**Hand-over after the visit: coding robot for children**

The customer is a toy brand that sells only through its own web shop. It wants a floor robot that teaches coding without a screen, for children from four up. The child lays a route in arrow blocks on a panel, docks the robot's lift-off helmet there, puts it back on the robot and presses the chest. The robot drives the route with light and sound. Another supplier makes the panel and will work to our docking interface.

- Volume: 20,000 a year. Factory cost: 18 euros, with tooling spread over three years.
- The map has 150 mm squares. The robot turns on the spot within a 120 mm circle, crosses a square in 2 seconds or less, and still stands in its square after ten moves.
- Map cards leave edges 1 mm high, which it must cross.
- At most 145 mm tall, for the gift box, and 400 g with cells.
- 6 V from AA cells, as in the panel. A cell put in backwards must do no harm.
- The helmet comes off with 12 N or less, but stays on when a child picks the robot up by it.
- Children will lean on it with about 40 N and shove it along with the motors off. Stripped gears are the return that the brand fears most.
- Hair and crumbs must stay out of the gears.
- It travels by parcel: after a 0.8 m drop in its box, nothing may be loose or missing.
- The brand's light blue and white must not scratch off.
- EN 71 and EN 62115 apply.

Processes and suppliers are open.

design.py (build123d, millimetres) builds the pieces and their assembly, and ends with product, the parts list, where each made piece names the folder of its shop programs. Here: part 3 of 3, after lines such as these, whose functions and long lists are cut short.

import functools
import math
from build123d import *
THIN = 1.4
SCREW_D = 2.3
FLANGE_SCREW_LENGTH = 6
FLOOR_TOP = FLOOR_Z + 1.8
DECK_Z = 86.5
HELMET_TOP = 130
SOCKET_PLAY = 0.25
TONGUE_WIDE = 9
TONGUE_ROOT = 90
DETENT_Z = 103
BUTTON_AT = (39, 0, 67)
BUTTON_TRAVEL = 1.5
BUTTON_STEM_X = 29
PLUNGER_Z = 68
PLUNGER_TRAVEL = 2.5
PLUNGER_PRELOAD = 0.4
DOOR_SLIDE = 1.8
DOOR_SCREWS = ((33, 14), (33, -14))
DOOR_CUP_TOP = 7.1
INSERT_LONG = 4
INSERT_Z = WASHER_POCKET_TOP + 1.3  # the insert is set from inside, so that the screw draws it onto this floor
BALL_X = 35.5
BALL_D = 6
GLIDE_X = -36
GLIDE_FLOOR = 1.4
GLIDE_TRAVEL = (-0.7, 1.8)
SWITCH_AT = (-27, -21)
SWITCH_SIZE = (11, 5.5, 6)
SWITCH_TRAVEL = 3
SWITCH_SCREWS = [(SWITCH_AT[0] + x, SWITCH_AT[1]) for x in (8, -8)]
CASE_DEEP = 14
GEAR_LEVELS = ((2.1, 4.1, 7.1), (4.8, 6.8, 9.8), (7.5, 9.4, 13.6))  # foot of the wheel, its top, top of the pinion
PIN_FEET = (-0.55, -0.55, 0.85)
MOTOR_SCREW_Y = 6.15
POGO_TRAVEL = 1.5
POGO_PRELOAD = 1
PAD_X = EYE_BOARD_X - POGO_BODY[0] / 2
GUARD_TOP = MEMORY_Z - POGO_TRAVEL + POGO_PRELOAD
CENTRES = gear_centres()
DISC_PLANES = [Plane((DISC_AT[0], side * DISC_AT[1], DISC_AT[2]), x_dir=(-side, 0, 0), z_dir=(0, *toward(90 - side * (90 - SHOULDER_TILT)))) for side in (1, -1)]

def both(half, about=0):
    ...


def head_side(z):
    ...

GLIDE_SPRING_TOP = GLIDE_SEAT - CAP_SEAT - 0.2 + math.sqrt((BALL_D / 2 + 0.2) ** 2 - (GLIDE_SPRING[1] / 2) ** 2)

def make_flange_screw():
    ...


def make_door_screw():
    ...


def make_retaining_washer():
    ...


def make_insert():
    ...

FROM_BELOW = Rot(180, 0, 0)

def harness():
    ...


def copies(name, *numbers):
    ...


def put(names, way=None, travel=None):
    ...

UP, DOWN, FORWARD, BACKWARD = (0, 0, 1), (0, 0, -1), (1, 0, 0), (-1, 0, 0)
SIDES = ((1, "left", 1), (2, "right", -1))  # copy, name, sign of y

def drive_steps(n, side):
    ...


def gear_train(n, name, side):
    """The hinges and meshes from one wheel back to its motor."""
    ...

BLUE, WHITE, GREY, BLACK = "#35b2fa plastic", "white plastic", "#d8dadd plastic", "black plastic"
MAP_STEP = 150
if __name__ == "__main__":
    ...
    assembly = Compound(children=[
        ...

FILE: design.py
        *[Pos(x, y, FLOOR_TOP + SWITCH_SIZE[2]) * make_flange_screw() for x, y in SWITCH_SCREWS],  # Switch screw
        *[Pos(x, y, DOOR_CUP_TOP - 1.3) * FROM_BELOW * make_door_screw() for x, y in DOOR_SCREWS],  # Door screw
        *[Pos(x, y, DOOR_CUP_TOP) * make_retaining_washer() for x, y in DOOR_SCREWS],  # Retaining washer
        *[Pos(x, y, INSERT_Z + INSERT_LONG) * make_insert() for x, y in DOOR_SCREWS],  # Door insert
    ])

    flange_screw = {"bought": "washer-head thread-forming screw 2.3 x 6", "material": "steel", "finish": "zinc steel", "grams": 0.5,
                    "threads": [{"male": True, "d": SCREW_D, "pitch": -1, "from": [0, 0, 0], "to": [0, 0, -FLANGE_SCREW_LENGTH]}]}
    motor = "DC motor 130, 6 V 0.8 W, 6600 rpm"
    slide_switch = "slide switch SPDT 30 V 2 A"
    push_switch = "right-angle push switch 12 V 50 mA, makes at 1 mm of 2.5 mm travel"
    connector = "right-angle spring-loaded connector, 4 gold pins at 2.54, 0.5 N a pin at 1 mm of 1.5 mm travel"
    cell_spring = {"bought": "conical battery spring for AA, wire 0.55, 10 long free, 1.4 N/mm", "material": "spring steel", "finish": "nickel", "grams": 0.15, "flexible": True}
    plates = ("Upper link contact", "Lower link contact", "Cross contact", "Plus terminal", "Minus terminal")
    sprung_plates = (("Upper link contact-1", "Cell spring-1"), ("Lower link contact-1", "Cell spring-2"), ("Cross contact-1", "Cell spring-3"), ("Minus terminal-1", "Pocket spring-1"))
    pins = copies("Contact pin", 1, 2, 3, 4)
    trains = [gear_train(*side) for side in SIDES]
    product = {
        "name": "Coding robot",
        "yearly": 20000,
        "pieces": {
            **{name: {"folder": name.lower().replace(" ", "_"), "material": material, "finish": finish} for material, finish, names in (
                ("ABS", BLUE, ("Skirt", "Helmet base", "Helmet crown", "Arm disc", "Button", "Battery door")),
                ("ABS", WHITE, ("Shell", "Head", "Left arm", "Right arm")),
                ("ABS", GREY, ("Wheel",)),
                ("acetal (POM)", "#6d7178 plastic", ("Gear case", "Gear lid")),
                ("PC", "clear", ("Eye lens",)),
                ("TPE", GREY, ("Tyre",)),
                ("acetal (POM)", WHITE, ("Pinion", "First gear", "Second gear", "Third gear", "Output gear", "Clutch hub", "Ball cap", "Glide")),
                ("acetal (POM)", BLACK, ("Encoder disc",)),
                ("cold-heading steel C10C", "zinc steel", ("Axle",)),
                ("steel DC01", "nickel", plates),
                ("spring steel", "steel", ("Clutch spring", "Glide spring")),
                ("FR4", "green", ("Main board", "Sensor board", "Button board", "Memory board")),
                ("FR4", WHITE, ("Eye board",)),
            ) for name in names},
            "Cell spring": cell_spring,
            "Pocket spring": cell_spring,
            "Fuse": {"bought": "resettable fuse, radial, 1.1 A 30 V", "finish": "yellow plastic", "grams": 0.3},
            "Helmet connector": {"bought": connector, "finish": BLACK, "grams": 0.4},
            "Contact pin": {"bought": connector, "finish": "gold", "grams": 0.02},
            "Clutch washer": {"bought": "ISO7089 M2.5"},
            **{f"{use} screw": {"bought": "TAPPING 2.3x8"} for use in ("Body", "Head", "Helmet", "Memory board", "Button board", "Main board", "Drive", "Cap", "Lid")},
            "Arm screw": flange_screw,
            "Switch screw": flange_screw,
            "Motor screw": {"bought": "ISO7045 M2x3"},  # with a thread-locking patch
            "Door screw": {"bought": "ISO7045 M2.5x10"},
            "Retaining washer": {"bought": "push-on retaining washer for M2.5", "material": "PA6", "finish": WHITE, "grams": 0.01},
            "Door insert": {"bought": "INSERT M2.5x4"},
            "Gear pin": {"bought": "ISO2338 1.5x14"},
            "Ball": {"bought": "BALL 6"},
            "Cell": {"bought": "CELL AA", "grams": 23},
            "Ribbon": {"bought": "pull ribbon 10 x 0.1", "material": "nylon webbing", "finish": "black cloth", "grams": 0.1, "flexible": True},
            "Eye LED": {"bought": "LED 3", "finish": "clear"},
            "Motor": {"bought": motor, "material": "steel", "finish": "zinc steel", "grams": 12,
                      "threads": [{"male": False, "d": 2, "pitch": 0.4, "from": [0, y, 0], "to": [0, y, -3]} for y in both(MOTOR_SCREW_Y)]},
            "Motor rotor": {"bought": motor, "material": "steel", "finish": "steel", "grams": 5},
            "Suppressor": {"bought": "ceramic disc capacitor 100 nF 50 V", "finish": "orange plastic", "grams": 0.1},
            "Photo sensor": {"bought": "two-channel slotted photo sensor TCUT1300", "finish": BLACK, "grams": 0.1},
            "Speaker": {"bought": "speaker 28 mm 8 ohm 0.5 W", "finish": "steel", "grams": 5},
            "Power switch": {"bought": slide_switch, "finish": "steel", "grams": 0.9},
            "Power knob": {"bought": slide_switch, "finish": BLACK, "grams": 0.1},
            "Push switch": {"bought": push_switch, "finish": BLACK, "grams": 0.4},
            "Push plunger": {"bought": push_switch, "finish": BLACK, "grams": 0.05},
            **{f"{use} {half}": {"bought": f"JST {name} {half}", "material": "PA6", "finish": WHITE, "grams": grams} for use, grams, names in (
                ("Battery", 0.25, ("B2B-XH-A", "XHP-2")), ("Speaker", 0.07, ("B2B-ZR", "ZHR-2")),
                ("Two-way", 0.12, ("B2B-PH-K", "PHR-2")), ("Encoder", 0.22, ("B4B-PH-K", "PHR-4")), ("Head", 0.36, ("B7B-PH-K", "PHR-7")),
            ) for half, name in zip(("socket", "plug"), names)},
        },
        "bodies": {
            "frame": ["Skirt-1"],
            **{f"{name} {shaft}": [f"{piece}-{n}" for piece in pieces] for n, name, _ in SIDES for shaft, pieces in (
                ("wheel", ("Axle", "Clutch washer", "Clutch spring", "Output gear", "Clutch hub", "Wheel", "Tyre")),  # the clutch turns as one until it slips
                ("third gear", ("Third gear", "Encoder disc")), ("second gear", ("Second gear",)),
                ("first gear", ("First gear",)), ("rotor", ("Motor rotor", "Pinion")))},
            "front ball": ["Ball-1"],
            "glide": ["Glide-1"],
            "contact pins": pins,
            "button": ["Button-1"],
            "plunger": ["Push plunger-1"],
            "power knob": ["Power knob-1"],
            "helmet": ["Helmet base-1", "Helmet crown-1", "Memory board-1", *copies("Helmet screw", 1, 2, 3), *copies("Memory board screw", 1, 2)],
        },
        "joins": [
            ["Eye lens-1", "Head-1", "glue"],
            ["Ribbon-1", "Skirt-1", "glue"],
            *[[insert, "Skirt-1", "press"] for insert in copies("Door insert", 1, 2)],  # knurled, and set with heat
            *[[f"Retaining washer-{n}", f"Door screw-{n}", "press"] for n in (1, 2)],
            ["Speaker-1", "Skirt-1", "glue"],
            *[[f"{plate}-1", "Skirt-1", "press"] for plate in plates],
            *[[spring, plate, "solder"] for plate, spring in sprung_plates],
            ["Fuse-1", "Plus terminal-1", "solder"],
            *[[f"{a}-{n}", f"{b}-{n}", how] for n in (1, 2) for a, b, how in (
                ("Pinion", "Motor rotor", "press"), ("Clutch hub", "Axle", "press"), ("Wheel", "Axle", "press"),
                ("Tyre", "Wheel", "overmould"),
                ("Suppressor", "Motor", "solder"), ("Photo sensor", "Sensor board", "solder"))],
            *[[part, "Eye board-1", "solder"] for part in (*copies("Eye LED", 1, 2), "Helmet connector-1")],
            ["Push switch-1", "Button board-1", "solder"],
            *[join for use, count in (("Battery", 1), ("Speaker", 1), ("Two-way", 3), ("Encoder", 2), ("Head", 1)) for n in range(1, count + 1)
              for join in ([f"{use} socket-{n}", "Main board-1", "solder"], [f"{use} plug-{n}", f"{use} socket-{n}", "press"])],  # a plug is held by its friction lock, and pulls out by hand
        ],
        "joints": [
            *[joint for joints, _ in trains for joint in joints],
            {"name": "front ball", "type": "ball", "on": "frame", "moves": "front ball", "at": [BALL_X, 0, BALL_D / 2], "axis": [0, 1, 0], "range": [-180, 180]},
            {"name": "glide", "type": "slide", "on": "frame", "moves": "glide", "at": [GLIDE_X, 0, FLOOR_TOP], "axis": list(UP), "range": list(GLIDE_TRAVEL)},
            {"name": "contact pins", "type": "slide", "on": "frame", "moves": "contact pins", "at": [PAD_X, 0, GUARD_TOP], "axis": list(UP), "range": [POGO_PRELOAD - POGO_TRAVEL, POGO_PRELOAD]},
            {"name": "button", "type": "slide", "on": "frame", "moves": "button", "at": list(BUTTON_AT), "axis": list(BACKWARD), "range": [0, BUTTON_TRAVEL]},
            {"name": "plunger", "type": "slide", "on": "frame", "moves": "plunger", "at": [BUTTON_STEM_X, 0, PLUNGER_Z], "axis": list(BACKWARD), "range": [-PLUNGER_PRELOAD, PLUNGER_TRAVEL - PLUNGER_PRELOAD]},
            {"name": "power", "type": "slide", "on": "frame", "moves": "power knob", "at": [*SWITCH_AT, FLOOR_TOP], "axis": list(BACKWARD), "range": [0, SWITCH_TRAVEL]},
            # The helmet's two detents catch in the head's grooves
            {"name": "helmet", "type": "slide", "on": "frame", "moves": "helmet", "at": [0, 0, DECK_Z], "axis": list(UP), "range": [0, 32], "comes_out": True, "holds_by": ["Helmet base-1", "Head-1"]},
        ],
        "limbs": [{"name": f"{name} detent", "of": "Helmet base-1", "at": [0, side * (head_side(TONGUE_ROOT) + SOCKET_PLAY + THIN / 2), TONGUE_ROOT], "axis": [-side, 0, 0], "range": [0, 3.5],
                   "box": [[-TONGUE_WIDE / 2 - 0.2, min(side * 11, side * 16), TONGUE_ROOT + 0.1], [TONGUE_WIDE / 2 + 0.2, max(side * 11, side * 16), DETENT_Z + 2]]} for _, name, side in SIDES],
        "stops": [
            {"joint": "button", "at": 0, "between": ["Button-1", "Shell-1"]},
            {"joint": "button", "at": BUTTON_TRAVEL, "between": ["Button-1", "Button board-1"]},
            {"joint": "button", "at": BUTTON_TRAVEL, "between": ["Button-1", "Main board-1"]},
            {"joint": "glide", "at": GLIDE_TRAVEL[0], "between": ["Glide-1", "Skirt-1"]},
            {"joint": "glide", "at": GLIDE_TRAVEL[1], "between": ["Glide-1", "Ball cap-2"]},
            {"joint": "power", "at": 0, "between": ["Power knob-1", "Power switch-1"]},
            {"joint": "power", "at": SWITCH_TRAVEL, "between": ["Power knob-1", "Power switch-1"]},
            {"joint": "helmet", "at": 0, "between": ["Helmet base-1", "Shell-1"]},
        ],
        "couples": [couple for _, couples in trains for couple in couples],
        "followers": [
            {"joint": "plunger", "between": ["Push plunger-1", "Button-1"], "toward": -1},
            {"joint": "contact pins", "between": [pins[0], "Memory board-1"], "toward": 1},
            *[{"joint": f"{name} detent", "between": [f"{name} detent", "Head-1"], "toward": -1} for _, name, _ in SIDES],
        ],
        "springs": [{"copy": "Glide spring-1", "from": ["glide", [GLIDE_X, 0, GLIDE_FLOOR]], "to": ["frame", [GLIDE_X, 0, GLIDE_SPRING_TOP]]}],
        "drives": [{"joint": f"{name} wheel", "by": [f"Motor-{n}", f"Motor rotor-{n}"], "rated": 0.03, "peak": 0.1, "speed": 330} for n, name, _ in SIDES],
        "rolls": {"along": list(FORWARD), "wheels": [[f"{name} wheel", f"Tyre-{n}"] for n, name, _ in SIDES]},
        # Rails: VM, 6 V at 1 A at most, from four AA cells through a resettable fuse on the plus terminal, the slide switch and a diode; 3.3 V at 0.2 A from the main board's regulator.
        # A suppressor diode holds VM down when a child pushes the robot and the motors act as dynamos.
        # The slide switch is the stop: it cuts both rails. The chest button starts and halts a run, through the controller's program, which is not part of this design.
        # Left and right motor: one bridge each of the DRV8847, limited to 0.3 A, which keeps the torque under the clutch's, two wires each. No brakes: the bridges short the motors.
        # Left and right encoder: 3.3 V, two inputs of the controller, and a return through a transistor that opens with the bridges' sleep line, so that an idle robot draws microamps; four wires each.
        # Speaker: the PAM8302 amplifier, two wires, on a smaller plug than the motors'. Chest button: an input of the controller and ground, two wires.
        # Head: two eye outputs, their return, and 3.3 V, data, clock and ground for the helmet's memory, seven wires.
        "cables": harness(),
        "order": [
            put(["Skirt-1"]),
            put(copies("Door insert", 1, 2), UP, 60),
            *[{"group": plate, "steps": [put([plate]), put([spring], BACKWARD if k < 2 else FORWARD, 10)]} for k, (plate, spring) in enumerate(sprung_plates)],
            put(["@Upper link contact-1", "Plus terminal-1", "@Minus terminal-1"], DOWN, 45),
            put(["@Lower link contact-1", "@Cross contact-1"], DOWN, 35),
            put(["Fuse-1"], UP, 30),
            put(["Ball-1", "Glide-1"], UP, 70),
            put(["Glide spring-1"], UP, 70),
            put(copies("Ball cap", 1, 2), UP, 70),
            put(copies("Cap screw", 1, 2, 3, 4), UP, 60),
            put(["Power switch-1", "Power knob-1"], UP, 70),
            put(copies("Switch screw", 1, 2), UP, 60),
            *[step for n, name, side in SIDES for step in ({"group": f"{name} drive", "steps": drive_steps(n, side)}, put([f"@{name} drive"], UP, 70))],
            put(copies("Drive screw", 1, 2, 3, 4), UP, 55),
            {"group": "main board", "steps": [put(["Main board-1"]), put(["Battery socket-1", "Speaker socket-1", *copies("Two-way socket", 1, 2, 3), *copies("Encoder socket", 1, 2), "Head socket-1"], UP, 10)]},
            put(["@main board"], UP, 15),
            put(copies("Main board screw", 1, 2, 3, 4), UP, 20),
            put(["Speaker-1"], UP, 40),
            put(["Battery plug-1", "Speaker plug-1", *copies("Two-way plug", 1, 2), *copies("Encoder plug", 1, 2)], UP, 12),

            {"group": "upper body", "steps": [
                put(["Shell-1"]),
                {"group": "head", "steps": [
                    put(["Head-1"]),
                    {"put": ["Eye lens-1"], "path": [[-3, 0, 0], [0, 0, -25]]},
                    {"group": "eye board", "steps": [put(["Eye board-1"]), put(copies("Eye LED", 1, 2), FORWARD, 10), put(["Helmet connector-1", *pins], BACKWARD, 10)]},
                    put(["@eye board"], DOWN, 35),
                ]},
                put(["@head"], UP, 20),
                put(copies("Head screw", 1, 2), DOWN, 80),
                *[step for (n, name, side), plane in zip(SIDES, DISC_PLANES) for step in (
                    put([f"{name.capitalize()} arm-1"], (0, side, 0), 15),
                    put([f"Arm disc-{n}"], plane.z_dir, 15),
                    {"put": [f"Arm screw-{n}"], "path": [list(plane.z_dir * -15), [0, 0, -45]]})],
                {"put": ["Button-1"], "path": [[-14, 0, 0], [0, 0, -60]]},
                {"group": "button board", "steps": [put(["Button board-1"]), put(["Push switch-1", "Push plunger-1"], DOWN, 10)]},
                {"put": ["@button board"], "path": [[-2, 0, 0], [0, 0, -55]]},
                put(copies("Button board screw", 1, 2), DOWN, 60),
            ]},
            # The upper body is held 50 mm above its place while the two plugs on its leads go in; their slack then folds back along its clips
            put(["Two-way plug-3", "Head plug-1"], UP, 12),
            put(["@upper body"], UP, 60),
            put(copies("Body screw", 1, 2, 3, 4), DOWN, 55),
            *[put([f"Cell-{n}"], DOWN, 40) for n in (2, 4, 1, 3)],
            # The ribbon's end is glued in first; the cells carry it up with them, and its tail is then wrapped round the lower ones
            {"put": ["Ribbon-1"], "in_place": "wound"},
            # The door comes with its screws already caught in their washers; they are only run home last
            {"group": "door", "steps": [put(["Battery door-1"]), put(copies("Retaining washer", 1, 2), UP, 5)]},
            {"put": ["@door"], "path": [[DOOR_SLIDE, 0, 0], [0, 0, -10]]},
            put(copies("Door screw", 1, 2), DOWN, 12),
            {"group": "helmet", "steps": [
                put(["Helmet crown-1"]),
                put(["Memory board-1"], DOWN, 20),
                put(copies("Memory board screw", 1, 2), DOWN, 25),
                put(["Helmet base-1"], DOWN, 20),
                put(copies("Helmet screw", 1, 2, 3), DOWN, 35),
            ]},
            put(["@helmet"], UP, 35),
        ],
        "show": [
            {"move": {"helmet": 32}, "seconds": 0.7},
            {"move": {"helmet": 0}, "seconds": 0.7},
            {"move": {"button": BUTTON_TRAVEL}, "seconds": 0.2},
            {"move": {"button": 0}, "light": True, "seconds": 0.2},
            *[{"move": {"roll": steps * MAP_STEP}, "seconds": 1.5} for steps in (1, 2, 1)],
        ],
        "tolerances": {name: {"features": [{"at": [x, y, z], "position": 0.14} for x, y, z in holes]} for name, holes in (
            ("Gear case", [(*centre, foot + 0.5) for centre, foot in zip(CENTRES[1:4], PIN_FEET)]),
            ("Gear lid", [(*centre, top + 0.5 - CASE_DEEP) for centre, (_, _, top) in zip(CENTRES[1:4], GEAR_LEVELS)]))},
        "spec": {"grams": 350, "size": [None, None, HELMET_TOP], "volts": 6},
    }
